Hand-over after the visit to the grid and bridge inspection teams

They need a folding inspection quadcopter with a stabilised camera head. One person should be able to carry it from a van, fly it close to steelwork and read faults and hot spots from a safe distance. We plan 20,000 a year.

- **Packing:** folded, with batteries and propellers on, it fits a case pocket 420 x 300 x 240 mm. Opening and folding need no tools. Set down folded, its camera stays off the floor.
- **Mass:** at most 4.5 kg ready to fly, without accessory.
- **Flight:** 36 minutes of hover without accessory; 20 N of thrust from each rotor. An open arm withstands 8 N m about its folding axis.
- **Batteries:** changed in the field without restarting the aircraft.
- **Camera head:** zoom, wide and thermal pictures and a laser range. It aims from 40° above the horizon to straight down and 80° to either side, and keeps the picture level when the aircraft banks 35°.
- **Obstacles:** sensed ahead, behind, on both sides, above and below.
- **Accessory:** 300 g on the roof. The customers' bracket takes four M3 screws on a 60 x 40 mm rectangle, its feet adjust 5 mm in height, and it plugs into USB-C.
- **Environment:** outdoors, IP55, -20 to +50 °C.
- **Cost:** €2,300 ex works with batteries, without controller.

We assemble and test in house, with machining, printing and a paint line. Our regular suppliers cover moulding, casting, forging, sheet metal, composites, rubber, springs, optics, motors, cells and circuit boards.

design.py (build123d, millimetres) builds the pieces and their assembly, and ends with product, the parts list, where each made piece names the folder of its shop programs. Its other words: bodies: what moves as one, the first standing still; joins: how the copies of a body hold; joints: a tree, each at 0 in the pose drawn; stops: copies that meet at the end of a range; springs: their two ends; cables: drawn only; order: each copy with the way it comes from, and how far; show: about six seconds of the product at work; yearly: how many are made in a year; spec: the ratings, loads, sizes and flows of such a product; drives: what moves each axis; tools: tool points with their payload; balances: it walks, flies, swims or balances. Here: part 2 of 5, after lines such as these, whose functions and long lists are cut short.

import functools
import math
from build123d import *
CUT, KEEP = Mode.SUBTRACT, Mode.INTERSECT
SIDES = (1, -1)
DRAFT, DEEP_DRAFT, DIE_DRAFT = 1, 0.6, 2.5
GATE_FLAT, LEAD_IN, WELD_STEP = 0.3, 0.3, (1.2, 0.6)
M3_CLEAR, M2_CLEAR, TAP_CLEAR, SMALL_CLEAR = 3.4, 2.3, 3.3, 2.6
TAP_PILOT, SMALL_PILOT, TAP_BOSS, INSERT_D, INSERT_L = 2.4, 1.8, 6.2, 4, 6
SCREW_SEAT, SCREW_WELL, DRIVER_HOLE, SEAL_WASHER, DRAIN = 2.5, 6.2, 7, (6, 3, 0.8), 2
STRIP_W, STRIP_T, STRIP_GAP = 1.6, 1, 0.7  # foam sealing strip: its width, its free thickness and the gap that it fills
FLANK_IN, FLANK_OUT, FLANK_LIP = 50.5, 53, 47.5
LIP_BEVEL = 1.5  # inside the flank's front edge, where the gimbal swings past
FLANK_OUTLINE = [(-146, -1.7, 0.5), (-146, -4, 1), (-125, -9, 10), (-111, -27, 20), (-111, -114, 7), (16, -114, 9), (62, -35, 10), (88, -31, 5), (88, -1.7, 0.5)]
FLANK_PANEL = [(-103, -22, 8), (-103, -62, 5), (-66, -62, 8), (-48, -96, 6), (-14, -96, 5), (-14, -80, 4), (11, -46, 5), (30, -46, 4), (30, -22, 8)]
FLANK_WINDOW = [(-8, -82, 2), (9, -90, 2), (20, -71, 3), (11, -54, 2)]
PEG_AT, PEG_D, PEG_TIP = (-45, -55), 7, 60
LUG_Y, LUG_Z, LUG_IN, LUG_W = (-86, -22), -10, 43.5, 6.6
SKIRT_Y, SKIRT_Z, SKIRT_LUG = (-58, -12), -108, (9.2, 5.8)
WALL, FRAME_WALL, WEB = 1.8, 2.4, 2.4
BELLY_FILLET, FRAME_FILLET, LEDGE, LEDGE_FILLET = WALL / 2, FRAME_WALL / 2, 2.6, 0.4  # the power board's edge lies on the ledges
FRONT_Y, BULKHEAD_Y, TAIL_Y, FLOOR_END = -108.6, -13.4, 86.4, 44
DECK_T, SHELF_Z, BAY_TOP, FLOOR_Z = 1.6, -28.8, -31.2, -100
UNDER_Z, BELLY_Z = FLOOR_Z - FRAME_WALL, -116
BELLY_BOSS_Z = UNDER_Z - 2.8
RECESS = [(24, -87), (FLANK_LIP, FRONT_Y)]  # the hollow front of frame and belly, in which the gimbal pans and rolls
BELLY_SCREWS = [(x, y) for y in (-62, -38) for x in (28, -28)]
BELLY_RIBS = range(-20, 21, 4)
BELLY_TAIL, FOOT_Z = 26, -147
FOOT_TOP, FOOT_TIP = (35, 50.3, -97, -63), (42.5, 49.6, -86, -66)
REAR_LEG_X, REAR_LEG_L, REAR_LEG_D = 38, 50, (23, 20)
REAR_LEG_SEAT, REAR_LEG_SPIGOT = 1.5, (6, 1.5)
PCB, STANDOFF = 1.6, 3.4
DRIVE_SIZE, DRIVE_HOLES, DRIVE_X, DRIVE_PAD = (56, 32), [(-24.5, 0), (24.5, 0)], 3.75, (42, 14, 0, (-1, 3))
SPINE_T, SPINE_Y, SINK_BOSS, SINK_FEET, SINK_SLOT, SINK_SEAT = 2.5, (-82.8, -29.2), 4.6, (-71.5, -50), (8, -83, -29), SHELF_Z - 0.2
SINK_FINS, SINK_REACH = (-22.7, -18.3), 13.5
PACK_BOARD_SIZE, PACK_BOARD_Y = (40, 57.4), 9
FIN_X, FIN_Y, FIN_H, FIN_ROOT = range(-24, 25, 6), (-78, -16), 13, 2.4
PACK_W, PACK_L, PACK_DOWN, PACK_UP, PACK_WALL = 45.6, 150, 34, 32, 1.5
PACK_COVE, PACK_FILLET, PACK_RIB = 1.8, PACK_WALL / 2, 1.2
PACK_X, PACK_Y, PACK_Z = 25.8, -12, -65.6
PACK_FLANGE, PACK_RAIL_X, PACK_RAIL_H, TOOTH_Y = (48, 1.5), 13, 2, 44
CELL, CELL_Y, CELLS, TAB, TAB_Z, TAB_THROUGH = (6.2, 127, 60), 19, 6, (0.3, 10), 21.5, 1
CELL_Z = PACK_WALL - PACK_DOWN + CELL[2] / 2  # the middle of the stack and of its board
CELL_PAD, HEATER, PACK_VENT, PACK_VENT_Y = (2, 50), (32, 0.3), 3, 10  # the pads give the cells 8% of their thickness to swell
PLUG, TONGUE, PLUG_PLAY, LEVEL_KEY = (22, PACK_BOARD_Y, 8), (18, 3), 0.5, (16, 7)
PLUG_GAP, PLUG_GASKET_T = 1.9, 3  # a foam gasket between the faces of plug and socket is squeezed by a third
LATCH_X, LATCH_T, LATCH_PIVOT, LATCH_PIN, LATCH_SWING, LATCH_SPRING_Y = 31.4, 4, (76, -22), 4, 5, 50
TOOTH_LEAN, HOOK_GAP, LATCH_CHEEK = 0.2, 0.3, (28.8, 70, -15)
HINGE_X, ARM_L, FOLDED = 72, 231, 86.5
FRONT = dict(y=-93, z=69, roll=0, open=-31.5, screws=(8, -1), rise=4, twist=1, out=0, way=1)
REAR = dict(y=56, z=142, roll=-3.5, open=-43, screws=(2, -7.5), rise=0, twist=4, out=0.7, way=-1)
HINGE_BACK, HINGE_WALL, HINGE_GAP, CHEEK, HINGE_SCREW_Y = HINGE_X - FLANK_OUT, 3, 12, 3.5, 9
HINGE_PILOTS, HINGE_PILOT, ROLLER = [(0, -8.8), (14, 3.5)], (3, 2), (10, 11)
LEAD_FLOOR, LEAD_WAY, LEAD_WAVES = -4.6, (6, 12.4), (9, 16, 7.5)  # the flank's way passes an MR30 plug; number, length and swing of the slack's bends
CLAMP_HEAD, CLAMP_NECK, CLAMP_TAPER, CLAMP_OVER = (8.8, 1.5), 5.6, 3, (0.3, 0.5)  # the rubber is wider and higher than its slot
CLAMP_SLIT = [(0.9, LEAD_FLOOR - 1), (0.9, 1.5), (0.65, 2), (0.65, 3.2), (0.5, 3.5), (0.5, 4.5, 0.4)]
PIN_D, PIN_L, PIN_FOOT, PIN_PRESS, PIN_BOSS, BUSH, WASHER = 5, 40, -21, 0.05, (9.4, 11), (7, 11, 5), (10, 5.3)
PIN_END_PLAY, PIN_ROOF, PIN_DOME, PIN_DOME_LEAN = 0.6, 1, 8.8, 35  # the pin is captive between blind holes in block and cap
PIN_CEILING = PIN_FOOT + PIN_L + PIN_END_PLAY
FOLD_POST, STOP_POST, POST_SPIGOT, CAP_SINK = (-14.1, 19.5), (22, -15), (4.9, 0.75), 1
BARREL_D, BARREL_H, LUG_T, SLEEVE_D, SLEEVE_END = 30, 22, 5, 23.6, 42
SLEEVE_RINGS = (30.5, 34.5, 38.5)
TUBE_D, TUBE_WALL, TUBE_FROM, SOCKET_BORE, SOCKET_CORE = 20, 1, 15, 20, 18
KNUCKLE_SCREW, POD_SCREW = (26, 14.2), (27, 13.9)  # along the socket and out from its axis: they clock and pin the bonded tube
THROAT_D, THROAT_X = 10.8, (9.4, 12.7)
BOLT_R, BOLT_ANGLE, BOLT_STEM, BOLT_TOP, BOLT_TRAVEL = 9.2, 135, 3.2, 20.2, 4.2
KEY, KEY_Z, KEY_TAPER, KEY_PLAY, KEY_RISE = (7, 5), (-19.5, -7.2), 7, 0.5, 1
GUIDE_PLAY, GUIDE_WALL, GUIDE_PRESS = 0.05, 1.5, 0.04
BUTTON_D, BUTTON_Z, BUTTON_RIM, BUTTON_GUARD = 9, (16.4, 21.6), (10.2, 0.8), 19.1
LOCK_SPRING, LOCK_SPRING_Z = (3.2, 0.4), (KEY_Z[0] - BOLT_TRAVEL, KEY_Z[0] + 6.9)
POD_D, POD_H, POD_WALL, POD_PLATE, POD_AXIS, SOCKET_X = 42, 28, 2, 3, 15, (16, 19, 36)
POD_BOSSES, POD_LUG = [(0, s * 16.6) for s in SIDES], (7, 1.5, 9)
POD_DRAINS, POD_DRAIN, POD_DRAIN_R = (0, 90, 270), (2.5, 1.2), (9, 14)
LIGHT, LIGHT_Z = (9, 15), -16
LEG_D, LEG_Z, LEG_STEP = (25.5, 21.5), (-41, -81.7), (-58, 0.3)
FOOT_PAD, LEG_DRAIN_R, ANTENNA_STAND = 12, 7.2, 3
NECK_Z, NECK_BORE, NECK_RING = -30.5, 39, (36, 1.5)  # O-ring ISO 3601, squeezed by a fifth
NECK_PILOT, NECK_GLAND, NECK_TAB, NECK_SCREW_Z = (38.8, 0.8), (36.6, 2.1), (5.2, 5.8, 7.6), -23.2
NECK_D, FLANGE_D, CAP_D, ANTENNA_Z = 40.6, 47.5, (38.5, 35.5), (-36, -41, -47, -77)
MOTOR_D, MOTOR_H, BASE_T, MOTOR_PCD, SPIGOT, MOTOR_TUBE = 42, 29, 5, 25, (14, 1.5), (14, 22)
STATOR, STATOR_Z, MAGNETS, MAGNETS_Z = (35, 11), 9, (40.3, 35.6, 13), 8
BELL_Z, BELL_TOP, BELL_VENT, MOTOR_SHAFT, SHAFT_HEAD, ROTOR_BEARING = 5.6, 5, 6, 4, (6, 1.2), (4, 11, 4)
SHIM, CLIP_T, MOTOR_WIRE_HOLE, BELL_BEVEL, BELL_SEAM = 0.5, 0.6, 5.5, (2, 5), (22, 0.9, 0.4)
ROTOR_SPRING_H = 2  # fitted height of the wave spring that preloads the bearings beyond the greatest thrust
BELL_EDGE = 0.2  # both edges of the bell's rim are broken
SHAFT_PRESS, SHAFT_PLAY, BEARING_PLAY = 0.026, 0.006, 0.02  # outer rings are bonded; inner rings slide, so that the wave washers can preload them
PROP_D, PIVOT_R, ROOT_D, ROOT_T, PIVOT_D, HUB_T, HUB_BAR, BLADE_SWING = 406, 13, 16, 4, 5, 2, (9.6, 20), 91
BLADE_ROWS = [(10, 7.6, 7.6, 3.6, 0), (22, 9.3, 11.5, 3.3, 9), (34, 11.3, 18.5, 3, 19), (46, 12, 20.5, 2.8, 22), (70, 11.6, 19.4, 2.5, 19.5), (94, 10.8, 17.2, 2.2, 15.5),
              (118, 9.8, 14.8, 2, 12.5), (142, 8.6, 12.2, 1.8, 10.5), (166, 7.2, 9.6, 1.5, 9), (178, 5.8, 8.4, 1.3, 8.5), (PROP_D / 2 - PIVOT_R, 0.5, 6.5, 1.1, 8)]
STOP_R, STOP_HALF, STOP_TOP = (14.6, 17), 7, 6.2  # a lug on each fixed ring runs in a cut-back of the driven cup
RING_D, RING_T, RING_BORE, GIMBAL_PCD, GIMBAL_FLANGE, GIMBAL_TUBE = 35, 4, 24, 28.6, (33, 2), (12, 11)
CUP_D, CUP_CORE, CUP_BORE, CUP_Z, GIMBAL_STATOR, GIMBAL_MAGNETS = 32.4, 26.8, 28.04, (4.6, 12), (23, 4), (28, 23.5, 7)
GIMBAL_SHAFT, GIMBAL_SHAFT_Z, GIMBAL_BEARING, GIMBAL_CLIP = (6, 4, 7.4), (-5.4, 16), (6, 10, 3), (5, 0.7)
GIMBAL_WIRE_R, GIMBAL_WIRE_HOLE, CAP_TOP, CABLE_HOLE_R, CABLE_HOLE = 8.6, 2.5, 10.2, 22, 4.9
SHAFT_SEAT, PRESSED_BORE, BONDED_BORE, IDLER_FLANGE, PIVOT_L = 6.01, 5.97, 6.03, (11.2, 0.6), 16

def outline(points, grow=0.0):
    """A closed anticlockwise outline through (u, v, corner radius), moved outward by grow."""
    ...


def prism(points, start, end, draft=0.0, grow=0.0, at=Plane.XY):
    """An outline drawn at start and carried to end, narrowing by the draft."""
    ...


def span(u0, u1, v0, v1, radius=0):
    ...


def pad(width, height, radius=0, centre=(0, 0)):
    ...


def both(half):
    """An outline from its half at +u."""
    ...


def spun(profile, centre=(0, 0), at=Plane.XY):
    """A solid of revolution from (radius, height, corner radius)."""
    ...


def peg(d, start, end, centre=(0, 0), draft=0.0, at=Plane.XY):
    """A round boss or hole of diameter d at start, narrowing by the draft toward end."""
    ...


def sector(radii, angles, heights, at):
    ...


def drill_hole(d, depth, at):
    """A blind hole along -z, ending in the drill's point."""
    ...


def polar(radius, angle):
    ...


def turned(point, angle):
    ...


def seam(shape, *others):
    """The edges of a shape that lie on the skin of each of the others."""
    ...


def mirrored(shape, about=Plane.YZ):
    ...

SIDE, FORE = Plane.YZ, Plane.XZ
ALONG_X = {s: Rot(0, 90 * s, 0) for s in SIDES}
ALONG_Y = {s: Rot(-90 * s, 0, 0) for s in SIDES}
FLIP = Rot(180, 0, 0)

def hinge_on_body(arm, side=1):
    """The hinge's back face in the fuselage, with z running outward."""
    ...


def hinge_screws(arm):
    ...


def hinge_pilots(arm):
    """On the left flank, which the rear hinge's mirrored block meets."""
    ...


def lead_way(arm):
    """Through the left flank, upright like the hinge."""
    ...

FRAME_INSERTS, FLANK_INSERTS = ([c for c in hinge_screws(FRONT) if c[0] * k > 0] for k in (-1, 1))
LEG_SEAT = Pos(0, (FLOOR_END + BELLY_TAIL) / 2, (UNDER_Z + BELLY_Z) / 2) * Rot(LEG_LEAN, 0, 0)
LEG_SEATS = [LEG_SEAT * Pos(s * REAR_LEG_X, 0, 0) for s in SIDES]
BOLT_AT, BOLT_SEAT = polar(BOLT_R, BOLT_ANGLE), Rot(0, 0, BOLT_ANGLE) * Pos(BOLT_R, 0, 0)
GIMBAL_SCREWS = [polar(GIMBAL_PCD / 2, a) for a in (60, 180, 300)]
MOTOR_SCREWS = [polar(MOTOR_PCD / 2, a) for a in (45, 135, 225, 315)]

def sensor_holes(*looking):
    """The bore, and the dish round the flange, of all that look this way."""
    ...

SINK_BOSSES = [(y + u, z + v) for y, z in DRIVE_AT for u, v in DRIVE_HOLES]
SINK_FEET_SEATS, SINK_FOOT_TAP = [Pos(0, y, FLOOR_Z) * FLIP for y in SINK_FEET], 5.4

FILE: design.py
def sink_casting():
    (wide, front, rear), low = SINK_SLOT, SINK_SEAT + STRIP_GAP
    head, flange = (front - STRIP_W, rear + STRIP_W), wide / 2 + STRIP_W
    with BuildPart() as sink:
        add(prism(span(*SPINE_Y, FLOOR_Z + 2.4, SINK_FINS[-1]), 0, SPINE_T / 2, at=SIDE))
        add([peg(SINK_BOSS, 0, DRIVE_X, c, at=SIDE) for c in SINK_BOSSES])
        add([prism(span(y - 2.3, y + 2.3, FLOOR_Z, FLOOR_Z + 7), 0, 2.2, at=SIDE) for y in SINK_FEET])
        # A neck fills the shelf's slot, and the flange over it presses the seal; the fins stand in the duct's air
        add(prism(span(*SPINE_Y, low - 1.6, low), 0, wide / 2 - 0.6, at=SIDE))
        add(prism(span(*head, low, low + FIN_ROOT), 0, flange, at=SIDE) & prism(span(*head, low - 1, low + FIN_ROOT), 0, flange, DIE_DRAFT, at=SIDE))
        add([prism(span(*head, z - FIN_ROOT / 2, z + FIN_ROOT / 2), 0, SINK_REACH, DIE_DRAFT, at=SIDE) for z in SINK_FINS])
        add(prism(span(head[0] + 0.3, head[1] - 0.3, low, low + FIN_ROOT - 0.3), flange, SINK_REACH, DIE_DRAFT, at=SIDE))
        mirror(about=Plane.YZ)
    return sink.part


def make_drive_heat_sink():
    """Carries the four drive boards in the shut bay, and leads their heat up through the shelf"""
    with BuildPart() as sink:
        add(sink_casting())
        add([peg(2, -5, 5, c, at=SIDE) for c in SINK_BOSSES] + [drill_hole(2, SINK_FOOT_TAP, place) for place in SINK_FEET_SEATS], mode=CUT)
    return sink.part


@functools.cache
def make_left_flank():
    front, rear = hinge_on_body(FRONT), hinge_on_body(REAR)
    with BuildPart() as flank:
        rim = [(*p[:2], max(p[2], 1)) for p in FLANK_OUTLINE]
        add([prism(rim, FLANK_IN, FLANK_IN + 1.2, at=SIDE), prism(rim, FLANK_IN + 1.2, FLANK_OUT, 30, at=SIDE)])
        add(prism(FLANK_PANEL, FLANK_OUT, FLANK_OUT + 0.6, 60, at=SIDE))
        # The rolled front edge closes on the frame
        lip = prism([(-145, -1.9), (-145, -3.9), (-125, -8.8, 10), (-110.9, -27, 20), (-110.9, -107), (FRONT_Y - 0.1, -107), (FRONT_Y - 0.1, -26.2, 22), (-123.6, -6.9, 12), (-140, -1.9)], FLANK_IN, FLANK_LIP, DRAFT, at=SIDE)
        add(lip.chamfer(LIP_BEVEL, None, [lip.edges().group_by(Axis.X)[0].sort_by(SortBy.LENGTH)[-2:].sort_by(Axis.Y)[0]]))
        add(prism(FLANK_WINDOW, FLANK_IN - 0.1, FLANK_OUT + 1, -10, at=SIDE), mode=CUT)
        add(spun([(0, FLANK_OUT), (PEG_D / 2, FLANK_OUT), (PEG_D / 2 - 0.6, PEG_TIP, 1.5), (0, PEG_TIP)], PEG_AT, SIDE))
        add(peg(PEG_D - 3, FLANK_IN, PEG_TIP - 1.6, PEG_AT, 3, SIDE), mode=CUT)
        # Front hinge: bosses for the rear pair of inserts, on ribs that reach to the screws above and behind
        add(prism(span(HINGE_SCREW_Y - 1, HINGE_SCREW_Y + 1, 0, 56), -1, -10.5, DRAFT, at=front))
        add(prism(span(-78, SKIRT_Y[0] + 5, -97.4, -95.4), FLANK_IN, 42.7, DRAFT, at=SIDE))
        add([peg(7.4, -1, -10.5, c, DRAFT, front) for c in FLANK_INSERTS])
        add([peg(INSERT_D, 1, -INSERT_L, c, at=front) for c in FLANK_INSERTS] + [peg(M3_CLEAR, 1, -13, c, at=front) for c in hinge_screws(FRONT)], mode=CUT)
        # Rear hinge: a wedge that sets its roll
        add(prism(span(-24, 15, -15.5, 6, 2), 0, -2.4, at=rear) & prism(FLANK_OUTLINE, FLANK_OUT - 0.5, 60, grow=-0.9, at=SIDE))
        add([peg(M3_CLEAR + 0.4, 45, 60, tuple((rear * Pos(*c, -1.6)).position)[1:], at=SIDE) for c in hinge_screws(REAR)], mode=CUT)
        # Each hinge's two pilots, and the way for its arm's leads
        for arm in (FRONT, REAR):
            add([peg(HINGE_PILOT[0], 0, HINGE_PILOT[1], c, 8, hinge_on_body(arm)) for c in hinge_pilots(arm)])
            add(lead_way(arm), mode=CUT)
        # A post keeps the pack latch on its pivot
        add(peg(LATCH_PIN + 0.5, FLANK_IN, LATCH_X + LATCH_T + 0.3, LATCH_PIVOT, DRAFT, SIDE))
        add([prism(pad(*rib, centre=LATCH_PIVOT), FLANK_IN, LATCH_X + LATCH_T + 0.3, DRAFT, at=SIDE) for rib in ((1.6, 9), (9, 1.6))])
        add([peg(M3_CLEAR, 45, 60, (y, LUG_Z), at=SIDE) for y in LUG_Y] + [peg(TAP_CLEAR, 45, 60, (y, SKIRT_Z), at=SIDE) for y in SKIRT_Y], mode=CUT)
    return flank.part


def make_right_flank():
    with BuildPart() as flank:
        add(mirrored(make_left_flank()))
    return flank.part


@functools.cache
def belly_skin(wall=0.0):
    """The belly tray with its two front feet; with a wall, the room inside."""
    top, tail = UNDER_Z + bool(wall), FRAME_WALL if wall else 0
    corner = wall + BELLY_FILLET + 0.5 if wall else 2.5
    plan = prism(both([(FLANK_IN, FLOOR_END + 30, corner), (FLANK_IN, FRONT_Y - 2.8, corner), (*RECESS[0], 3)]), top, BELLY_Z + wall, DRAFT, -wall)
    tray = plan - prism(pad(120, 80), tail, -40, at=LEG_SEAT)
    if wall:
        tray = tray.fillet(BELLY_FILLET, [edge for edge in tray.edges() if edge.bounding_box().min.Z < BELLY_Z + wall + 0.1 and (edge.center().Y > 0 or edge.center().Z < BELLY_Z + wall + 0.1)])
    for s in SIDES:
        rows = [(BELLY_Z + 2.5, FOOT_TOP), (FOOT_Z + wall, FOOT_TIP)]
        foot = Solid.make_loft([Pos(0, 0, z) * outline(span(s * x0, s * (x1 - 0.1), y0, y1, 3), -wall) for z, (x0, x1, y0, y1) in rows], ruled=True)
        tray += foot.fillet(BELLY_FILLET, foot.edges().group_by(Axis.Z)[0]) if wall else foot
    return tray


def belly_wells():
    return [peg(SCREW_WELL, BELLY_BOSS_Z - SCREW_SEAT, BELLY_Z - 1, c, -DRAFT) for c in BELLY_SCREWS]


def belly_moulding():
    with BuildPart() as belly:
        add(belly_skin())
        add([prism(pad(1.6, 2.4, 0.5, (x, RECESS[0][1] + 0.5)), UNDER_Z, BELLY_Z + 3, DRAFT) for x in BELLY_RIBS])
        add(belly_skin(WALL), mode=CUT)
        boss, floor = SCREW_WELL / 2 + 1.7, BELLY_Z + WALL
        foot = boss + (BELLY_BOSS_Z - floor) * math.tan(math.radians(DRAFT))
        add([spun([(0, BELLY_BOSS_Z), (boss, BELLY_BOSS_Z), (foot, floor, BELLY_FILLET), (foot + 1.2, floor), (foot + 1.2, BELLY_Z + 1), (0, BELLY_Z + 1)], c) for c in BELLY_SCREWS])
        # Lugs for the screws of the flanks and of the rear legs
        deep, wide = SKIRT_LUG
        add([prism(span(s * (FLANK_IN - deep), s * (FLANK_IN - 1), y - wide / 2, y + wide / 2), SKIRT_Z + wide / 2, BELLY_Z + 1, -DRAFT) for s in SIDES for y in SKIRT_Y])
        add([prism(pad(wide, 11, 1, (s * REAR_LEG_X, BELLY_TAIL + 7)), UNDER_Z, BELLY_Z + 1, -DRAFT) & belly_skin(WALL / 2) for s in SIDES])
        add(sensor_holes(0, 0, -1) + belly_wells() + [peg(TAP_CLEAR, BELLY_Z, UNDER_Z, c) for c in BELLY_SCREWS], mode=CUT)
        add([peg(DRAIN, FOOT_Z, FOOT_Z + WALL, (s * sum(FOOT_TIP[:2]) / 2, sum(FOOT_TIP[2:]) / 2)) for s in SIDES], mode=CUT)
    return belly.part


BELLY_PILOTS = [(Pos(s * FLANK_IN, y, SKIRT_Z) * ALONG_X[s], TAP_PILOT, 10) for s in SIDES for y in SKIRT_Y]
BELLY_PILOTS += [(seat * FLIP, d, depth) for seat in LEG_SEATS for d, depth in ((TAP_PILOT, 10), (REAR_LEG_SPIGOT[0], REAR_LEG_SPIGOT[1] + 0.1))]


def make_belly():
    with BuildPart() as belly:
        add(belly_moulding())
        add([drill_hole(d, depth, place) for place, d, depth in BELLY_PILOTS], mode=CUT)
    return belly.part


def rear_leg_skin(wall=0.0):
    top, tip = REAR_LEG_D
    return spun([(0, bool(wall)), (top / 2 - wall, bool(wall)), (tip / 2 - wall, wall - REAR_LEG_L, 6 - wall), (0, wall - REAR_LEG_L)])


def rear_leg_well():
    return peg(SCREW_WELL, -REAR_LEG_SEAT, -REAR_LEG_L - 1, draft=-DEEP_DRAFT)


def make_rear_leg():
    """A spigot locates it, and one screw holds it at the foot of a well in its tip"""
    with BuildPart() as leg:
        add(rear_leg_skin())
        add(rear_leg_skin(WALL), mode=CUT)
        add(peg(SCREW_WELL + 2.6, 0, 1 - REAR_LEG_L, draft=-DEEP_DRAFT))
        add(peg(REAR_LEG_SPIGOT[0] - 0.1, 0, REAR_LEG_SPIGOT[1], draft=3))
        add([rear_leg_well(), peg(TAP_CLEAR, REAR_LEG_SPIGOT[1], -REAR_LEG_SEAT)], mode=CUT)
    return leg.part


HOOK_Y = PACK_Y + TOOTH_Y + HOOK_GAP - LATCH_PIVOT[0]
LATCH_SEAT, LATCH_SPRING_D, LATCH_WIRE = -1.5, 6, 0.7
LATCH_SPRING_L = -DECK_T - LATCH_PIVOT[1] - LATCH_SEAT


def make_pack_latch():
    """A rocker about x: the thumb presses its tail, and its hook lifts off the pack's tooth"""
    rest, hook, seat = SHELF_Z - 0.28 - LATCH_PIVOT[1], PACK_Z + PACK_UP + 0.3 - LATCH_PIVOT[1], LATCH_SPRING_Y - LATCH_PIVOT[0]
    with BuildPart() as latch:
        add(prism([(HOOK_Y - 2 * TOOTH_LEAN, LATCH_SEAT), (HOOK_Y - 2 * TOOTH_LEAN, hook + 2), (HOOK_Y, hook), (HOOK_Y + 1, hook), (HOOK_Y + 6, rest + 1), (HOOK_Y + 12, rest + 1), (HOOK_Y + 12, rest), (HOOK_Y + 16, rest), (HOOK_Y + 19, rest + 1.6),
                   (4, -4.4, 4), (6, -2.2), (28, -2.2, 1), (28, 3.4, 1), (24, 2), (18, 2), (12, 4.4, 3), (-4, 4.4, 3), (-16, LATCH_SEAT)], 0, LATCH_T / 2, at=SIDE))
        add(prism([(14, 0), (28, 0), (28, 3.4, 0.8), (24, 2), (14, 2)], 0, 7, DRAFT, at=SIDE))
        add(prism(pad(LATCH_SPRING_D + 1, 2, centre=(seat, LATCH_SEAT - 1)), 0, LATCH_SPRING_D / 2, at=SIDE))
        mirror(about=Plane.YZ)
        add(peg(LATCH_SPRING_D - 2 * LATCH_WIRE - 0.2, LATCH_SEAT, LATCH_SEAT + 3, (0, seat), 10))
        add(peg(LATCH_PIN + 0.2, -5, 5, at=SIDE), mode=CUT)
    return latch.part


def make_latch_spring():
    with BuildPart() as spring:
        add(tube(LATCH_SPRING_D, LATCH_SPRING_D - 2 * LATCH_WIRE, LATCH_SPRING_L))
    return spring.part


# ---------------------------------------------------------------- flight pack, about the middle of its front face
def pack_skin(depth, wall=0.0):
    way, plan = math.copysign(1, depth), span(-PACK_W / 2, PACK_W / 2, 0, PACK_L, 4)
    rise = abs(depth) - wall
    if wall:
        room = prism(plan, -way, way * rise, 0.9, -wall)
        return room.fillet(PACK_COVE, room.edges().group_by(Axis.Z)[-1 if depth > 0 else 0])
    rows = [(0, 0), (rise - 3, -0.5), (rise - 0.9, -1.3), (rise, -3.4)]
    return Solid.make_loft([Pos(0, 0, way * z) * outline(plan, grow) for z, grow in rows], ruled=True)


def pack_openings():
    """For the plug and the level key."""
    x, z = PLUG[0] / 2 + 0.1, PLUG[2] / 2 + 0.1
    return [prism(both([(x, -z), (x + 0.15, 0), (x, z)]), 3, -3, at=FORE), prism(pad(*LEVEL_KEY, 2), 3 - PACK_L, -3 - PACK_L, grow=0.1, at=FORE)]


def pack_shell(depth):
    way = math.copysign(1, depth)
    flange = both([(PACK_W / 2 - 0.4, 4), (PACK_FLANGE[0] / 2, 13), (PACK_FLANGE[0] / 2, PACK_L - 6, 1)])  # its tapered nose leads the pack in
    # Slots for the board and stops for the cells, blended into wall and floor
    ribs = [prism(span(s * x, s * PACK_W, y - PACK_RIB / 2, y + PACK_RIB / 2, 0.5), way * 6, depth, -DEEP_DRAFT)
            for s in SIDES for x, y in ((18.2, PACK_BOARD_Y - 1), (18.2, PACK_BOARD_Y + PCB + 1), (17.2, CELL_Y - 1.3))]
    plain = pack_skin(depth, PACK_WALL)
    room = plain.cut(*ribs)
    room = room.fillet(PACK_FILLET, [edge for rib in ribs for edge in seam(room, rib, plain) if way * edge.center().Z > 6.1])
    shell = pack_skin(depth) + prism(flange, 0, way * PACK_FLANGE[1]) - room
    for s in SIDES:
        shell += prism(span(s * 17, s * 18.6, PACK_BOARD_Y - 1, PACK_BOARD_Y + PCB + 1), CELL_Z + way * (PACK_BOARD_SIZE[1] / 2 + 0.1), way * (abs(depth) - 1), -DRAFT)
    return shell.cut(*pack_openings())


def pack_steps(play=0.0):
    """Steps along both flanges, which locate the halves for the weld."""
    inner, (wide, high) = PACK_W / 2 - PACK_WALL, WELD_STEP
    return [prism(span(s * (inner - 10 * play), s * (inner + wide + play), CELL_Y - play, PACK_L - 8 + play), 0, high, 3) for s in SIDES]


def make_pack_base():
    with BuildPart() as base:
        add([pack_shell(-PACK_DOWN), *pack_steps()])
        add(peg(PACK_VENT, -PACK_DOWN, PACK_WALL - PACK_DOWN, (0, PACK_VENT_Y)), mode=CUT)  # lets a gassing cell out
    return base.part


def make_pack_lid():
    with BuildPart() as lid:
        add(pack_shell(PACK_UP))
        add(pack_steps(0.1), mode=CUT)
        add([prism(span(x - 1, x + 1, 4, PACK_L - 5, 0.9), PACK_UP, PACK_UP + PACK_RAIL_H, 3) for x in (-PACK_RAIL_X, PACK_RAIL_X)])
        add(prism([(TOOTH_Y - 5, PACK_UP), (TOOTH_Y, PACK_UP), (TOOTH_Y - TOOTH_LEAN * PACK_RAIL_H, PACK_UP + PACK_RAIL_H - 0.1), (TOOTH_Y - 1.4, PACK_UP + PACK_RAIL_H - 0.1)], -PACK_RAIL_X, PACK_RAIL_X, at=SIDE))
        add([prism(span(-10, 10, y, y + 1.6), PACK_UP, PACK_UP + 1, 10) for y in (PACK_L - 8, PACK_L - 12, PACK_L - 16)])  # thumb grip
    return lid.part


def make_pack_gasket():
    """At its free thickness. It lies round the socket's tongue, and keeps rain from the blades"""
    with BuildPart() as gasket:
        add(prism(pad(PLUG[0], PLUG[2], 1), 0, PLUG_GASKET_T))
        add(prism(pad(*TONGUE), 0, PLUG_GASKET_T), mode=CUT)
    return gasket.part


# ---------------------------------------------------------------- arm hinges: x outward, z along the pin, folding toward +y
def cheek_outline(arm):
    return [(-HINGE_BACK, -14.6), turned((27, -19.6, 3.4), arm["open"]), turned((27, -3, 6), arm["open"]), (19, 7, 10), (6, 18, 10), (-10, 24, 3), (-HINGE_BACK, 24)]


def hinge_posts(arm):
    return [FOLD_POST, turned(STOP_POST, arm["open"])]


def guide_seat(press=GUIDE_PRESS):
    return prism(pad(*KEY, 0.3), LOCK_SPRING_Z[0], -HINGE_GAP, -DEEP_DRAFT, GUIDE_PLAY + GUIDE_WALL - press / 2)


def guide_bore(start, end):
    return prism(pad(*KEY, 0.3), start, end, grow=GUIDE_PLAY)


def make_lock_guide():
    """A steel liner, tapered like its seat, which spreads the key's load over the nylon block"""
    with BuildPart() as guide:
        add(guide_seat(0))
        add(guide_bore(0, -30), mode=CUT)
    return guide.part


def pin_hole(d, mouth, end):
    way = math.copysign(0.4, end - mouth)
    return spun([(0, mouth), (d / 2 + 0.4, mouth), (d / 2, mouth + way), (d / 2, end), (0, end)])


def hinge_wall_holes(arm):
    end = HINGE_WALL - HINGE_BACK + 0.5
    return [peg(d, -30, end, c, at=SIDE) for d, places in ((M3_CLEAR, hinge_screws(arm)), (HINGE_PILOT[0] + 0.05, HINGE_PILOTS)) for c in places]


def clamp_wedge(top, deep, over=0.0):
    """A wedge of T section in the hinge's wall, with its head toward the flank."""
    sections = []
    for z in (LEAD_FLOOR, top):
        flare, lean = ((z - LEAD_FLOOR) * math.tan(math.radians(angle)) for angle in (CLAMP_TAPER, DEEP_DRAFT))
        head, neck, step = (CLAMP_HEAD[0] + over) / 2 + flare, (CLAMP_NECK + over) / 2 + flare, CLAMP_HEAD[1] + lean
        sections.append(Pos(-HINGE_BACK, 0, z) * Rot(0, 0, -90) * outline(both([(head, 0), (head, step), (neck, step), (neck, deep)])))
    return Solid.make_loft(sections, ruled=True)


def make_lead_clamp():
    """Rubber, at its free size. The cap drives it down its slot, where it grips the arm's leads and shuts the flank's way"""
    wider, higher = CLAMP_OVER
    with BuildPart() as clamp:
        add(clamp_wedge(HINGE_GAP + higher, HINGE_WALL, wider))
        add(prism(both(CLAMP_SLIT), -HINGE_BACK, HINGE_WALL - HINGE_BACK, at=SIDE), mode=CUT)
    return clamp.part


def hinge_block(arm, hand):
    inner, floor = HINGE_WALL - HINGE_BACK, -HINGE_GAP - CHEEK
    with BuildPart() as block:
        add(prism(cheek_outline(arm), -HINGE_GAP, floor, 3))
        wall = [(-HINGE_BACK - 2, -13.7), turned((24, -18.9), arm["open"]), turned((24, -15.3), arm["open"]), (inner + 0.2, -12.2, 0.6), (inner + 0.2, 23.2), (-HINGE_BACK - 2, 23.2)]
        add(prism(wall, -HINGE_GAP, HINGE_GAP, DEEP_DRAFT))
        add([peg(TAP_BOSS + 0.5, -HINGE_GAP, HINGE_GAP, c, 0.7) for c in hinge_posts(arm)])
        add([peg(POST_SPIGOT[0], HINGE_GAP, HINGE_GAP + POST_SPIGOT[1], c, 15) for c in hinge_posts(arm)])
        add([prism(pad(*KEY, 0.5), floor, LOCK_SPRING_Z[0] - 1.4, 3, GUIDE_WALL + 2.6, BOLT_SEAT), peg(PIN_BOSS[0], floor, PIN_FOOT - 2, draft=DRAFT)])
        add(prism(span(-40, -HINGE_BACK, -40, 40), -30, 30), mode=CUT)
        add([hole for c in hinge_posts(arm) for hole in (peg(TAP_PILOT + 0.1, HINGE_GAP + 1, HINGE_GAP - 8.5, c, 0.6), peg(3.8, floor, HINGE_GAP - 10, c, DRAFT))], mode=CUT)
        add([pin_hole(PIN_D - PIN_PRESS, -HINGE_GAP, PIN_FOOT), BOLT_SEAT * guide_seat(), peg(DRAIN - 0.6, -HINGE_GAP, -30, (2.5, 0), at=BOLT_SEAT)], mode=CUT)
        add(hinge_wall_holes(arm), mode=CUT)
        add(clamp_wedge(HINGE_GAP, HINGE_WALL + 1), mode=CUT)  # open at the top, so that the leads rise with the knuckle while it is set on its pin
        if hand < 0:
            mirror(about=Plane.XZ, mode=Mode.REPLACE)
    return block.part


def cap_recesses(arm):
    """For the pin, for the posts' spigots, and for the rim that keeps the button captive."""
    rim, high = BUTTON_RIM
    return [pin_hole(PIN_D + 0.03, HINGE_GAP, PIN_CEILING), peg(rim + 0.6, HINGE_GAP, BUTTON_Z[0] + high + KEY_RISE, BOLT_AT, DRAFT),
            *(peg(POST_SPIGOT[0] + 0.1, HINGE_GAP, HINGE_GAP + POST_SPIGOT[1] + 0.1, c, 15) for c in hinge_posts(arm))]


def hinge_cap(arm, hand):
    top, dish = HINGE_GAP + CHEEK, BUTTON_GUARD - 0.4
    with BuildPart() as cap:
        add(prism(cheek_outline(arm), HINGE_GAP, top, 6, -0.1))
        add([peg(BUTTON_D + 5, top, BUTTON_GUARD, BOLT_AT, 6), peg(PIN_BOSS[1], top, BUTTON_GUARD, draft=6)])
        add(peg(BUTTON_D + 0.4, dish, BUTTON_GUARD, BOLT_AT, -65), mode=CUT)  # the guard is dished for the finger
        add(peg(PIN_DOME, dish, PIN_CEILING + PIN_ROOF, draft=PIN_DOME_LEAN))  # the roof over the pin stays lower than the button
        add([peg(BUTTON_D + 0.4, 0, 30, BOLT_AT), *cap_recesses(arm)], mode=CUT)
        add([hole for c in hinge_posts(arm) for hole in (peg(TAP_CLEAR, 0, 30, c), peg(5.8, top - CAP_SINK, 30, c))], mode=CUT)
        if hand < 0:
            mirror(about=Plane.XZ, mode=Mode.REPLACE)
    return cap.part


def make_front_left_hinge_block():
    return hinge_block(FRONT, 1)


def make_front_right_hinge_block():
    return hinge_block(FRONT, -1)


def make_rear_left_hinge_block():
    return hinge_block(REAR, -1)


def make_rear_right_hinge_block():
    return hinge_block(REAR, 1)


def make_front_left_hinge_cap():
    return hinge_cap(FRONT, 1)


def make_front_right_hinge_cap():
    return hinge_cap(FRONT, -1)


def make_rear_left_hinge_cap():
    return hinge_cap(REAR, -1)


def make_rear_right_hinge_cap():
    return hinge_cap(REAR, 1)


def key_half(z):
    """Half the key's thickness at a height of its taper."""
    return KEY[1] / 2 - (z + HINGE_GAP) * math.tan(math.radians(KEY_TAPER))


def key_pocket(angle):
    """In the knuckle's lower lug. The key wedges on one flank, and so drives the open arm against its stop."""
    rows = [(-HINGE_GAP, 0.35), (LUG_T + 1 - BARREL_H / 2, 0.1)]
    return Solid.make_loft([Rot(0, 0, -angle) * BOLT_SEAT * Pos(0, 0, z) * outline(span(-KEY[0] / 2 - play, KEY[0] / 2 + play, -key_half(z), key_half(z) + KEY_PLAY, 0.3)) for z, play in rows], ruled=True)


def knuckle_mouth(back=-20):
    gap = BARREL_H / 2 - LUG_T - 0.4
    return prism(span(-20, 20, -gap, gap), THROAT_X[0], back, -1.5, at=SIDE)


def knuckle_core():
    return spun([(0, 9), (THROAT_D / 2, 9), (THROAT_D / 2 + 0.15, THROAT_X[1]), (SOCKET_CORE / 2 - 0.2, TUBE_FROM), (SOCKET_CORE / 2 + 0.65, SLEEVE_END + 1), (0, SLEEVE_END + 1)], at=SIDE)


def knuckle_casting(arm):
    half, gap = BARREL_H / 2, BARREL_H / 2 - LUG_T
    sweep = FOLDED - arm["open"]
    with BuildPart() as knuckle:
        add(spun([(0, -half), (BARREL_D / 2 - 0.4, -half, 1), (BARREL_D / 2, 0), (BARREL_D / 2 - 0.4, half, 1), (0, half)]))
        rings = [p for x in SLEEVE_RINGS for p in ((SLEEVE_D / 2, x - 1.3), (SLEEVE_D / 2 + 0.8, x - 0.7), (SLEEVE_D / 2 + 0.8, x + 0.7), (SLEEVE_D / 2, x + 1.3))]
        add(spun([(0, 8), (half - 0.6, 8), (SLEEVE_D / 2, TUBE_FROM), *rings, (SLEEVE_D / 2, SLEEVE_END - 1), (SLEEVE_D / 2 - 0.6, SLEEVE_END), (0, SLEEVE_END)], at=SIDE))
        add(peg(5.6, -8, -KNUCKLE_SCREW[1], (KNUCKLE_SCREW[0], 0), at=FORE))
        # The fork's mouth lets the harness through; the arc clears the bolt's stem
        add(knuckle_mouth(), mode=CUT)
        add([knuckle_core(), prism(span(-20, GATE_FLAT - BARREL_D / 2, -9, 9), -half, half)], mode=CUT)
        for k in SIDES:
            slot = outline([(BOLT_R + r * (BOLT_STEM / 2 + 0.1 + 0.035 * z), k * z) for r, z in ((-1, 0), (1, 0), (1, half + 1), (-1, half + 1))])
            add(Solid.revolve(Face(Rot(0, 0, BOLT_ANGLE - FOLDED) * (Plane.XZ * slot)), sweep, Axis.Z), mode=CUT)
            add([key_pocket(angle) if k < 0 else mirrored(key_pocket(angle), Plane.XY) for angle in (arm["open"], FOLDED)], mode=CUT)
            add(peg(BUSH[0] - 0.9, k * (gap - 1), k * (half + 1), draft=-2), mode=CUT)
    return knuckle.part


KNUCKLE_SCREW_SEAT = Pos(*KNUCKLE_SCREW) * ALONG_Y[1]


def knuckle(arm):
    with BuildPart() as part:
        add(knuckle_casting(arm))
        Hole(BUSH[0] / 2)
        add(drill_hole(SOCKET_BORE, SLEEVE_END - TUBE_FROM, SIDE.offset(SLEEVE_END)), mode=CUT)
        add(peg(2, 1, -6, at=KNUCKLE_SCREW_SEAT), mode=CUT)
    return part.part


def make_front_knuckle():
    return knuckle(FRONT)


def make_rear_knuckle():
    return knuckle(REAR)


def spring_well():
    return peg(LOCK_SPRING[0] + 0.2, LOCK_SPRING_Z[1], KEY_Z[0], draft=-0.5)


def make_lock_bolt():
    """Its tapered key wedges into the knuckle, too flat to be forced out, until the button pushes it down"""
    low, top = KEY_Z
    with BuildPart() as bolt:
        add(prism(both([(KEY[1] / 2, low), (KEY[1] / 2, -HINGE_GAP), (key_half(top), top)]), -KEY[0] / 2, KEY[0] / 2, at=SIDE))
        chamfer(bolt.edges().filter_by(lambda edge: edge.bounding_box().size.Z > 1), LEAD_IN)
        add(spun([(0, top), (BOLT_STEM / 2, top), (BOLT_STEM / 2, BOLT_TOP - 0.3), (BOLT_STEM / 2 - 0.3, BOLT_TOP), (0, BOLT_TOP)]))
        add(spring_well(), mode=CUT)
    return bolt.part


def make_lock_button():
    (low, top), (rim, high), stem = BUTTON_Z, BUTTON_RIM, BOLT_STEM / 2 - 0.04
    with BuildPart() as button:
        add(spun([(0, top), (BUTTON_D / 2 - 0.05, top, 1), (BUTTON_D / 2, low + high), (rim / 2, low + high), (rim / 2, low), (stem + LEAD_IN, low), (stem, low + LEAD_IN), (stem, BOLT_TOP), (0, BOLT_TOP)]))
        add(prism(span(BUTTON_D / 2 + 0.1, rim, -rim, rim), low, top), mode=CUT)  # keeps the gate's scar clear of the cap
    return button.part


def make_lock_spring():
    (outside, wire), (low, top) = LOCK_SPRING, LOCK_SPRING_Z
    with BuildPart() as spring:
        add(tube(outside, outside - 2 * wire, top - low))
    return spring.part


# ---------------------------------------------------------------- pods: z along the motor from its seat, x toward the fuselage
GLAND_END, LUG_R = NECK_Z + NECK_PILOT[1] + NECK_GLAND[1], POD_D / 2 + 0.5 + POD_LUG[1]


def socket_place(arm):
    return Pos(0, 0, -POD_AXIS) * Rot(0, -arm["rise"], 0) * SIDE.location

def pod_room(arm):
    inner, _, _ = SOCKET_X
    saddle = prism([(-12.4, 0), (-12.1, -POD_AXIS - 4, 6), (-6, -POD_H + 1.4, 6), (6, -POD_H + 1.4, 6), (12.1, -POD_AXIS - 4, 6), (12.4, 0)], 0, 25, at=SIDE) & prism(span(inner + 0.2, 30, -20, 20), -POD_H, 0, -0.6)
    if arm is FRONT:
        return peg(POD_D + 1 - 2 * POD_WALL, -POD_H - 1, -POD_PLATE, draft=DRAFT) - saddle
    # The antenna's O-ring lies in the mouth, against two pads for the tabs and four ribs
    bore, ribs = NECK_BORE / 2, [(angle, NECK_TAB[0] if angle % 90 == 0 else 1.2) for angle in (45, 90, 135, 225, 270, 315)]
    room = spun([(0, NECK_Z), (bore + 0.2, NECK_Z), (bore + 0.01, NECK_Z + 0.5), (bore - 0.02, GLAND_END + 0.4), (bore - 0.45, -POD_PLATE), (0, -POD_PLATE)]) - saddle
    return room.cut(*(prism(span(NECK_GLAND[0] / 2 + 0.1, POD_D, -wide / 2, wide / 2), GLAND_END, 0, -DEEP_DRAFT, at=Rot(0, 0, angle)) for angle, wide in ribs))


def pod_drains():
    """An inverted pod is a cup. Grooves in the motor's seat drain its floor and the bearing's well"""
    (wide, deep), (well, floor) = POD_DRAIN, POD_DRAIN_R
    ways = [prism(span(0, POD_D, -wide / 2, wide / 2), 1, -deep, 3), prism(span(0, well, -DRAIN / 2, DRAIN / 2, 0.9), 1, -POD_PLATE), peg(DRAIN, 1, -POD_PLATE, (floor, 0))]
    return [Rot(0, 0, angle) * way for angle in POD_DRAINS for way in ways]


def sleeve_place(arm):
    """The pod's sleeve stands square to the motor; the tube's socket is drilled into it aslant."""
    return Pos(0, 0, 25 * math.tan(math.radians(arm["rise"])) - POD_AXIS) * SIDE.location


def pod_socket_core(arm):
    _, stop, mouth = SOCKET_X
    return spun([(0, 8), (6.4, 8), (6.6, stop - 1), (SOCKET_CORE / 2 - 0.3, stop + 0.8), (SOCKET_CORE / 2, mouth + 1), (0, mouth + 1)], at=sleeve_place(arm))


def pod_screw_turns(arm):
    """The two tube screws are turned by the motor's twist. The one on the folding side finds the tube's hole, the other its slot."""
    return [Rot(0, 0, 90 - 90 * s - s * arm["way"] * arm["twist"]) for s in SIDES]


def pod_screws(arm):
    along, out = POD_SCREW
    return [socket_place(arm) * turn * Pos(out, 0, along) * ALONG_X[1] for turn in pod_screw_turns(arm)]


def pod_moulding(arm):
    mouth = SOCKET_X[2]
    with BuildPart() as part:
        add(spun([(0, 0), (POD_D / 2, 0, 1), (POD_D / 2 + 0.5, -POD_H), (0, -POD_H)]))
        add(spun([(0, 10), (12.6, 10), (12.25, mouth, 0.6), (0, mouth)], at=sleeve_place(arm)))
        add([prism(span(10.4, POD_SCREW[1] + 0.1, -3.2, 3.2, 1), 14, mouth - 3, 0.5, at=sleeve_place(arm) * turn) for turn in pod_screw_turns(arm)])
        add(prism(pad(LIGHT[0] + 4, LIGHT[1] + 4, 3, (0, LIGHT_Z)), -18, -POD_D / 2 - 1.6, 8, at=SIDE))
        add([prism(span(-POD_LUG[0] / 2, POD_LUG[0] / 2, s * (LUG_R - 4), s * LUG_R, 1), -POD_H, POD_LUG[2] - POD_H, DRAFT) for s in SIDES])
        if arm is REAR:
            add(peg(POD_D + 1, -POD_H, NECK_Z, draft=22))  # a collar that sheds the rain
            add(pod_drains(), mode=CUT)
        add(pod_room(arm), mode=CUT)
        if arm is FRONT:
            add([peg(TAP_BOSS - 0.2, -POD_H, -1, c, -0.7) for c in POD_BOSSES])
            add([prism(span(-0.7, 0.7, y, math.copysign(POD_D / 2 - 1, y)), 1 - POD_H, -1, -0.7) for _, y in POD_BOSSES])
            add([hole for c in POD_BOSSES for hole in (peg(TAP_PILOT + 0.1, -POD_H, 8.5 - POD_H, c, 0.6), peg(4, 0, 10 - POD_H, c, DRAFT))], mode=CUT)
        add([peg(M3_CLEAR, 1, -POD_PLATE, c) for c in MOTOR_SCREWS] + [peg(SPIGOT[0] + 0.1, 1, -POD_PLATE), peg(MOTOR_WIRE_HOLE + 1, 1, -POD_PLATE, (-MOTOR_PCD / 2, 0))], mode=CUT)
        add([pod_socket_core(arm), prism(pad(*LIGHT, 1.5, (0, LIGHT_Z)), -17, -30, grow=0.1, at=SIDE)], mode=CUT)
    return part.part


NECK_SCREWS = [Pos(0, s * (LUG_R - 0.05), NECK_SCREW_Z) * ALONG_Y[s] for s in SIDES]


def pod(arm):
    with BuildPart() as part:
        add(pod_moulding(arm))
        if arm is REAR:
            add([peg(SMALL_CLEAR, 1, -6, at=place) for place in NECK_SCREWS], mode=CUT)
        add(drill_hole(SOCKET_BORE, SOCKET_X[2] - SOCKET_X[1], socket_place(arm) * Pos(0, 0, SOCKET_X[2])), mode=CUT)
        add([peg(SMALL_PILOT, 1, -5, at=place) for place in pod_screws(arm)], mode=CUT)
    return part.part


def make_front_pod():
    return pod(FRONT)


def make_rear_pod():
    return pod(REAR)


def front_leg_skin(wall=0.0):
    (upper, tip), (shoulder, sole), top = LEG_D, LEG_Z, -POD_H + bool(wall)
    (z, step), r = LEG_STEP, (upper + (tip - upper) * (LEG_STEP[0] - shoulder) / (sole - shoulder)) / 2
    ledge = [] if wall else [(r + step, z), (r, z - step)]
    return spun([(0, top), (POD_D / 2 + 0.5 - wall, top), (POD_D / 2 + 0.3 - wall, -POD_H - 3 + wall / 2, 2.5 - wall), (upper / 2 - wall, shoulder + wall / 2, 4 + wall), *ledge, (tip / 2 - wall, sole + wall, 2.6 - wall), (0, sole + wall)])


def front_leg_wells():
    return [peg(6, -POD_H - SCREW_SEAT, LEG_Z[0] - 3, c, -DEEP_DRAFT) for c in POD_BOSSES]


def make_front_leg():
    with BuildPart() as leg:
        add(front_leg_skin())
        add(front_leg_skin(WALL), mode=CUT)
        add([peg(9, -POD_H, -50, c, -DRAFT) & front_leg_skin(WALL / 2) for c in POD_BOSSES])
        add(front_leg_wells() + [peg(TAP_CLEAR, -POD_H, -POD_H - 3, c) for c in POD_BOSSES], mode=CUT)
        # The antenna stands on a cross, over two drains
        add([prism(pad(*rib), LEG_Z[1] + WALL, LEG_Z[1] + WALL + ANTENNA_STAND, DRAFT) for rib in ((9, 1.2), (1.2, 9))])
        add([peg(DRAIN, LEG_Z[1] - 1, LEG_Z[1] + WALL, (s * LEG_DRAIN_R, 0)) for s in SIDES], mode=CUT)
    return leg.part


def antenna_base_skin(wall=0.0):
    """With the pilot and the O-ring's seat; with a wall, the room inside."""
    (neck, flange), pilot, seat = ANTENNA_Z[:2], NECK_PILOT[0] / 2, NECK_GLAND[0] / 2
    ledge, top = NECK_Z + NECK_PILOT[1], GLAND_END + 0.6
    spigot = [(0, top), (seat - 0.02, top), (seat + 0.01, ledge), (pilot - 0.02, ledge), (pilot, NECK_Z), (NECK_D / 2, NECK_Z)]
    if wall:
        spigot = [(0, top - wall), (seat - wall, top - wall, 0.5), (seat + 0.1 - wall, NECK_Z - wall / 3, 1), (NECK_D / 2 + 0.1 - wall, NECK_Z - wall, 1)]
    return spun([*spigot, (NECK_D / 2 + 0.3 - wall, neck - wall / 3, 2), (FLANGE_D / 2 - 0.1 - wall, flange + 1.5 - wall / 3), (FLANGE_D / 2 - wall, flange - bool(wall)), (0, flange - bool(wall))])


def antenna_step(play=0.0):
    """Locates the cap for the weld."""
    return peg(FLANGE_D - 4 + 2 * (WELD_STEP[0] + play), ANTENNA_Z[1], ANTENNA_Z[1] - WELD_STEP[1], draft=3)


def antenna_base_moulding():
    seat, (wide, deep, high) = NECK_GLAND[0], NECK_TAB
    with BuildPart() as base:
        add([prism(span(-wide / 2, wide / 2, s * (seat / 2 - deep), s * seat), GLAND_END, high - POD_H, DRAFT) for s in SIDES])
        add(peg(seat - 0.1, GLAND_END, 0, draft=DRAFT), mode=KEEP)
        add([antenna_base_skin(), antenna_step()])
        add([antenna_base_skin(2), peg(5, -20, -35)], mode=CUT)
    return base.part


def make_antenna_base():
    """Its two tabs take screws through the pod's wall, so that the sealed antenna comes off whole"""
    with BuildPart() as base:
        add(antenna_base_moulding())
        add([peg(SMALL_PILOT, 0, -12, at=place) for place in NECK_SCREWS], mode=CUT)
    return base.part


def antenna_cap_skin(wall=0.0):
    _, rim, brim, top = ANTENNA_Z
    rim += bool(wall)
    return spun([(0, rim), (FLANGE_D / 2 - wall, rim), (FLANGE_D / 2 - 0.2 - wall, brim + 0.6 * wall, 2.2 - wall), (CAP_D[0] / 2 - wall, brim - 2.5 + 0.7 * wall, 1 + wall), (CAP_D[1] / 2 - wall, top + wall, 2.4 - wall), (0, top + wall)])


def make_antenna_cap():
    with BuildPart() as cap:
        add(antenna_cap_skin())
        add([antenna_cap_skin(1.5), antenna_step(0.05)], mode=CUT)
    return cap.part


# ---------------------------------------------------------------- rotor motors and propellers
def bearing_seats(bearing, low, high):
    """The bore of a tube with a bearing in each end, from the top down."""
    _, outside, width = bearing
    r, lead = (outside + BEARING_PLAY) / 2, LEAD_IN
    return [(r + lead, high), (r, high - lead), (r, high - width), (r - 0.7, high - width), (r - 0.7, low + width), (r, low + width), (r, low + lead), (r + lead, low)]


MOTOR_BASE_PROFILE = [(SPIGOT[0] / 2 - 0.3, -SPIGOT[1]), (SPIGOT[0] / 2, 0.3 - SPIGOT[1]), (SPIGOT[0] / 2, 0), (MOTOR_D / 2 - 1, 0), (MOTOR_D / 2, 1), (MOTOR_D / 2, BASE_T - 0.3), (MOTOR_D / 2 - 0.3, BASE_T), (8.5, BASE_T), (8.5, STATOR_Z),
                      (MOTOR_TUBE[0] / 2 - 0.02, STATOR_Z), (MOTOR_TUBE[0] / 2 - 0.02, MOTOR_TUBE[1] - 0.4), (MOTOR_TUBE[0] / 2 - 0.4, MOTOR_TUBE[1])]
BELL_BORE, BELL_STEP = MAGNETS[0] + 0.1, 37
BELL_VENTS = [polar(PIVOT_R, a) for a in (60, 120, 240, 300)]
PIVOTS = [(s * PIVOT_R, 0) for s in SIDES]


def make_motor_base():
    with BuildPart() as base:
        add(spun(MOTOR_BASE_PROFILE + bearing_seats(ROTOR_BEARING, -SPIGOT[1], MOTOR_TUBE[1])))
        with Locations(*MOTOR_SCREWS):
            Hole(1.5)
        with Locations((-MOTOR_PCD / 2, 0)):
            Hole(MOTOR_WIRE_HOLE / 2)
    return base.part


def make_motor_bell():
    ceiling, step = MOTOR_H - BELL_TOP, MAGNETS_Z + MAGNETS[2]
    with BuildPart() as bell:
        add(spun([(MOTOR_SHAFT / 2, ceiling), (BELL_STEP / 2, ceiling), (BELL_STEP / 2, step), (BELL_BORE / 2, step), (BELL_BORE / 2, BELL_Z), (MOTOR_D / 2, BELL_Z), (MOTOR_D / 2, MOTOR_H - BELL_BEVEL[1]), (MOTOR_D / 2 - BELL_BEVEL[0], MOTOR_H),
                  (MOTOR_SHAFT / 2 + LEAD_IN, MOTOR_H), (MOTOR_SHAFT / 2, MOTOR_H - LEAD_IN)]))
        chamfer(bell.edges().group_by(Axis.Z)[0], BELL_EDGE)
        add(Pos(0, 0, BELL_SEAM[0]) * tube(MOTOR_D + 1, MOTOR_D - 2 * BELL_SEAM[2], BELL_SEAM[1]), mode=CUT)
        with Locations(*BELL_VENTS):
            Hole(BELL_VENT / 2)
        with Locations(*PIVOTS):
            Hole(1.5)
    return bell.part


CLIP_Z = -SPIGOT[1] - ROTOR_SPRING_H - CLIP_T
SHAFT_END, CLIP_GROOVE, CLIP_GROOVE_W = CLIP_Z - 1.4, 3.2, 0.7


def make_motor_shaft():
    r, seat, (head, high) = (MOTOR_SHAFT - SHAFT_PLAY) / 2, (MOTOR_SHAFT + SHAFT_PRESS) / 2, SHAFT_HEAD
    with BuildPart() as shaft:
        add(spun([(0, SHAFT_END), (r - 0.3, SHAFT_END), (r, SHAFT_END + 0.3), (r, MOTOR_H - BELL_TOP), (seat, MOTOR_H - BELL_TOP), (seat, MOTOR_H), (head / 2, MOTOR_H), (head / 2, MOTOR_H + high - 0.3), (head / 2 - 0.3, MOTOR_H + high), (0, MOTOR_H + high)]))
        add(Pos(0, 0, CLIP_Z) * tube(8, CLIP_GROOVE, CLIP_GROOVE_W), mode=CUT)
    return shaft.part


ROOT_Z = MOTOR_H + SHIM + ROOT_T / 2
HUB_Z = MOTOR_H + 2 * SHIM + ROOT_T


def make_propeller_hub():
    """Bridges the two blade pivots; its middle bar stops the blades when they fold."""
    with BuildPart() as hub:
        with BuildSketch(Plane.XY.offset(HUB_Z)):
            SlotCenterToCenter(2 * PIVOT_R, 13)
            RectangleRounded(*HUB_BAR, 1)
        extrude(amount=HUB_T)
        add(prism(pad(*HUB_BAR, 1), HUB_Z, MOTOR_H + 0.2, 1.5))
        add(prism(pad(SHAFT_HEAD[0] + 0.5, HUB_BAR[1] - 3.4, 1), MOTOR_H, HUB_Z, 3), mode=CUT)
        with Locations(*PIVOTS):
            Hole(M3_CLEAR / 2)
    return hub.part


def blade_line(row, hand):
    """Trailing edge, crest and leading edge of a blade section's camber line, as (y, z)."""
    _, lead, trail, _, angle = row
    slope = math.tan(math.radians(angle))
    camber = 0.035 * (lead + trail) * min(angle / 15, 1)
    return [(hand * y, y * slope + lift) for y, lift in ((-trail, 0), ((lead - trail) / 2, camber), (lead, 0))]


def blade(hand):
    sections = []
    for row in BLADE_ROWS:
        s, thick = row[0], row[3]
        lands = (3.2, 3.2) if s < 15 else (1.4, 1.9) if s < 25 else (0.7, min(1.2, 0.7 * thick))
        halves = (lands[0] / 2, thick / 2, lands[1] / 2)
        upper, lower = ([(s, y, z + k * h) for (y, z), h in zip(blade_line(row, hand), halves)] for k in SIDES)
        sections.append(Wire([Edge.make_spline(upper, parameters=[0, 1, 2]), Edge.make_line(upper[2], lower[2]), Edge.make_spline(lower[::-1], parameters=[0, 1, 2]), Edge.make_line(lower[0], upper[0])]))
    with BuildPart() as part:
        for k in SIDES:
            add(prism([(13, -ROOT_D / 2), (13, ROOT_D / 2), (-ROOT_D / 2, ROOT_D / 2, 7.9), (-ROOT_D / 2, -ROOT_D / 2, 7.9)], 0, k * ROOT_T / 2))
        add(Solid.make_loft(sections))
        Hole(PIVOT_D / 2 + 0.1)
    return part.part


def make_anticlockwise_propeller_blade():
    return blade(1)


def make_clockwise_propeller_blade():
    return blade(-1)


# ---------------------------------------------------------------- gimbal
GIMBAL_BASE_PROFILE = [(GIMBAL_FLANGE[0] / 2 - 0.3, -GIMBAL_FLANGE[1]), (GIMBAL_FLANGE[0] / 2, 0.3 - GIMBAL_FLANGE[1]), (GIMBAL_FLANGE[0] / 2, 0), (RING_BORE / 2 - 0.05, 0), (RING_BORE / 2 - 0.05, 1.2), (RING_BORE / 2 - 0.35, 1.5),
                       (6.8, 1.5), (6.8, 5.8), (GIMBAL_TUBE[0] / 2 - 0.02, 5.8), (GIMBAL_TUBE[0] / 2 - 0.02, GIMBAL_TUBE[1] - 0.3), (GIMBAL_TUBE[0] / 2 - 0.3, GIMBAL_TUBE[1])]
GIMBAL_CLIP_Z = -GIMBAL_FLANGE[1] - SHIM - GIMBAL_CLIP[1]


def make_gimbal_motor_base():
    """Carries the stator and both bearings of one gimbal joint"""
    with BuildPart() as base:
        add(spun(GIMBAL_BASE_PROFILE + bearing_seats(GIMBAL_BEARING, -GIMBAL_FLANGE[1], GIMBAL_TUBE[1])))
        with Locations(*GIMBAL_SCREWS):
            Hole(M2_CLEAR / 2)
        with Locations((0, GIMBAL_WIRE_R)):
            Hole(GIMBAL_WIRE_HOLE / 2)
    return base.part


def gimbal_shaft_profile():
    r, seat, collar, (tail, tip) = (GIMBAL_SHAFT[0] - SHAFT_PLAY) / 2, SHAFT_SEAT / 2, GIMBAL_SHAFT[2] / 2, GIMBAL_SHAFT_Z
    return [(r - 0.3, tail), (r, tail + 0.3), (r, GIMBAL_TUBE[1]), (collar, GIMBAL_TUBE[1]), (collar, CUP_Z[1]), (seat, CUP_Z[1]), (seat, tip - 0.3), (r - 0.3, tip)]


def make_gimbal_shaft():
    """Hollow for the camera's cable"""
    with BuildPart() as shaft:
        add(spun(gimbal_shaft_profile() + [(GIMBAL_SHAFT[1] / 2, z) for z in GIMBAL_SHAFT_Z[::-1]]))
        add(Pos(0, 0, GIMBAL_CLIP_Z - 0.05) * tube(8, GIMBAL_CLIP[0], GIMBAL_CLIP[1] + 0.05), mode=CUT)
    return shaft.part


def magnet_cup(at):
    """The cup for a joint's magnet ring in the driven link, as cast."""
    return peg(CUP_CORE, CUP_Z[1], CUP_Z[0] - 1, draft=-1.5, at=at)


def stator_way(at):
    return peg(RING_BORE - 0.8, RING_T + 0.5, -1, draft=-2, at=at)


def seat_holes(at):
    """What is cut in a fixed link's ring after casting: the pilot bore and three M2 threads."""
    return [peg(RING_BORE, -1, RING_T + 0.3, at=at), *(peg(2, -1, RING_T + 0.3, c, at=at) for c in GIMBAL_SCREWS)]


def stop_lug(at):
    slope = math.tan(math.radians(STOP_HALF))
    return prism([(r, k * r * slope) for k in SIDES for r in STOP_R[::k]], RING_T - 1, STOP_TOP, at=at)


def stop_way(at, limits):
    """The cut-back in a cup's rim, whose ends meet the lug."""
    return sector((CUP_CORE / 2 - 1, STOP_R[1] + 2), (-limits[1] - STOP_HALF, STOP_HALF - limits[0]), (CUP_Z[0] - 0.5, STOP_TOP + 0.4), at)
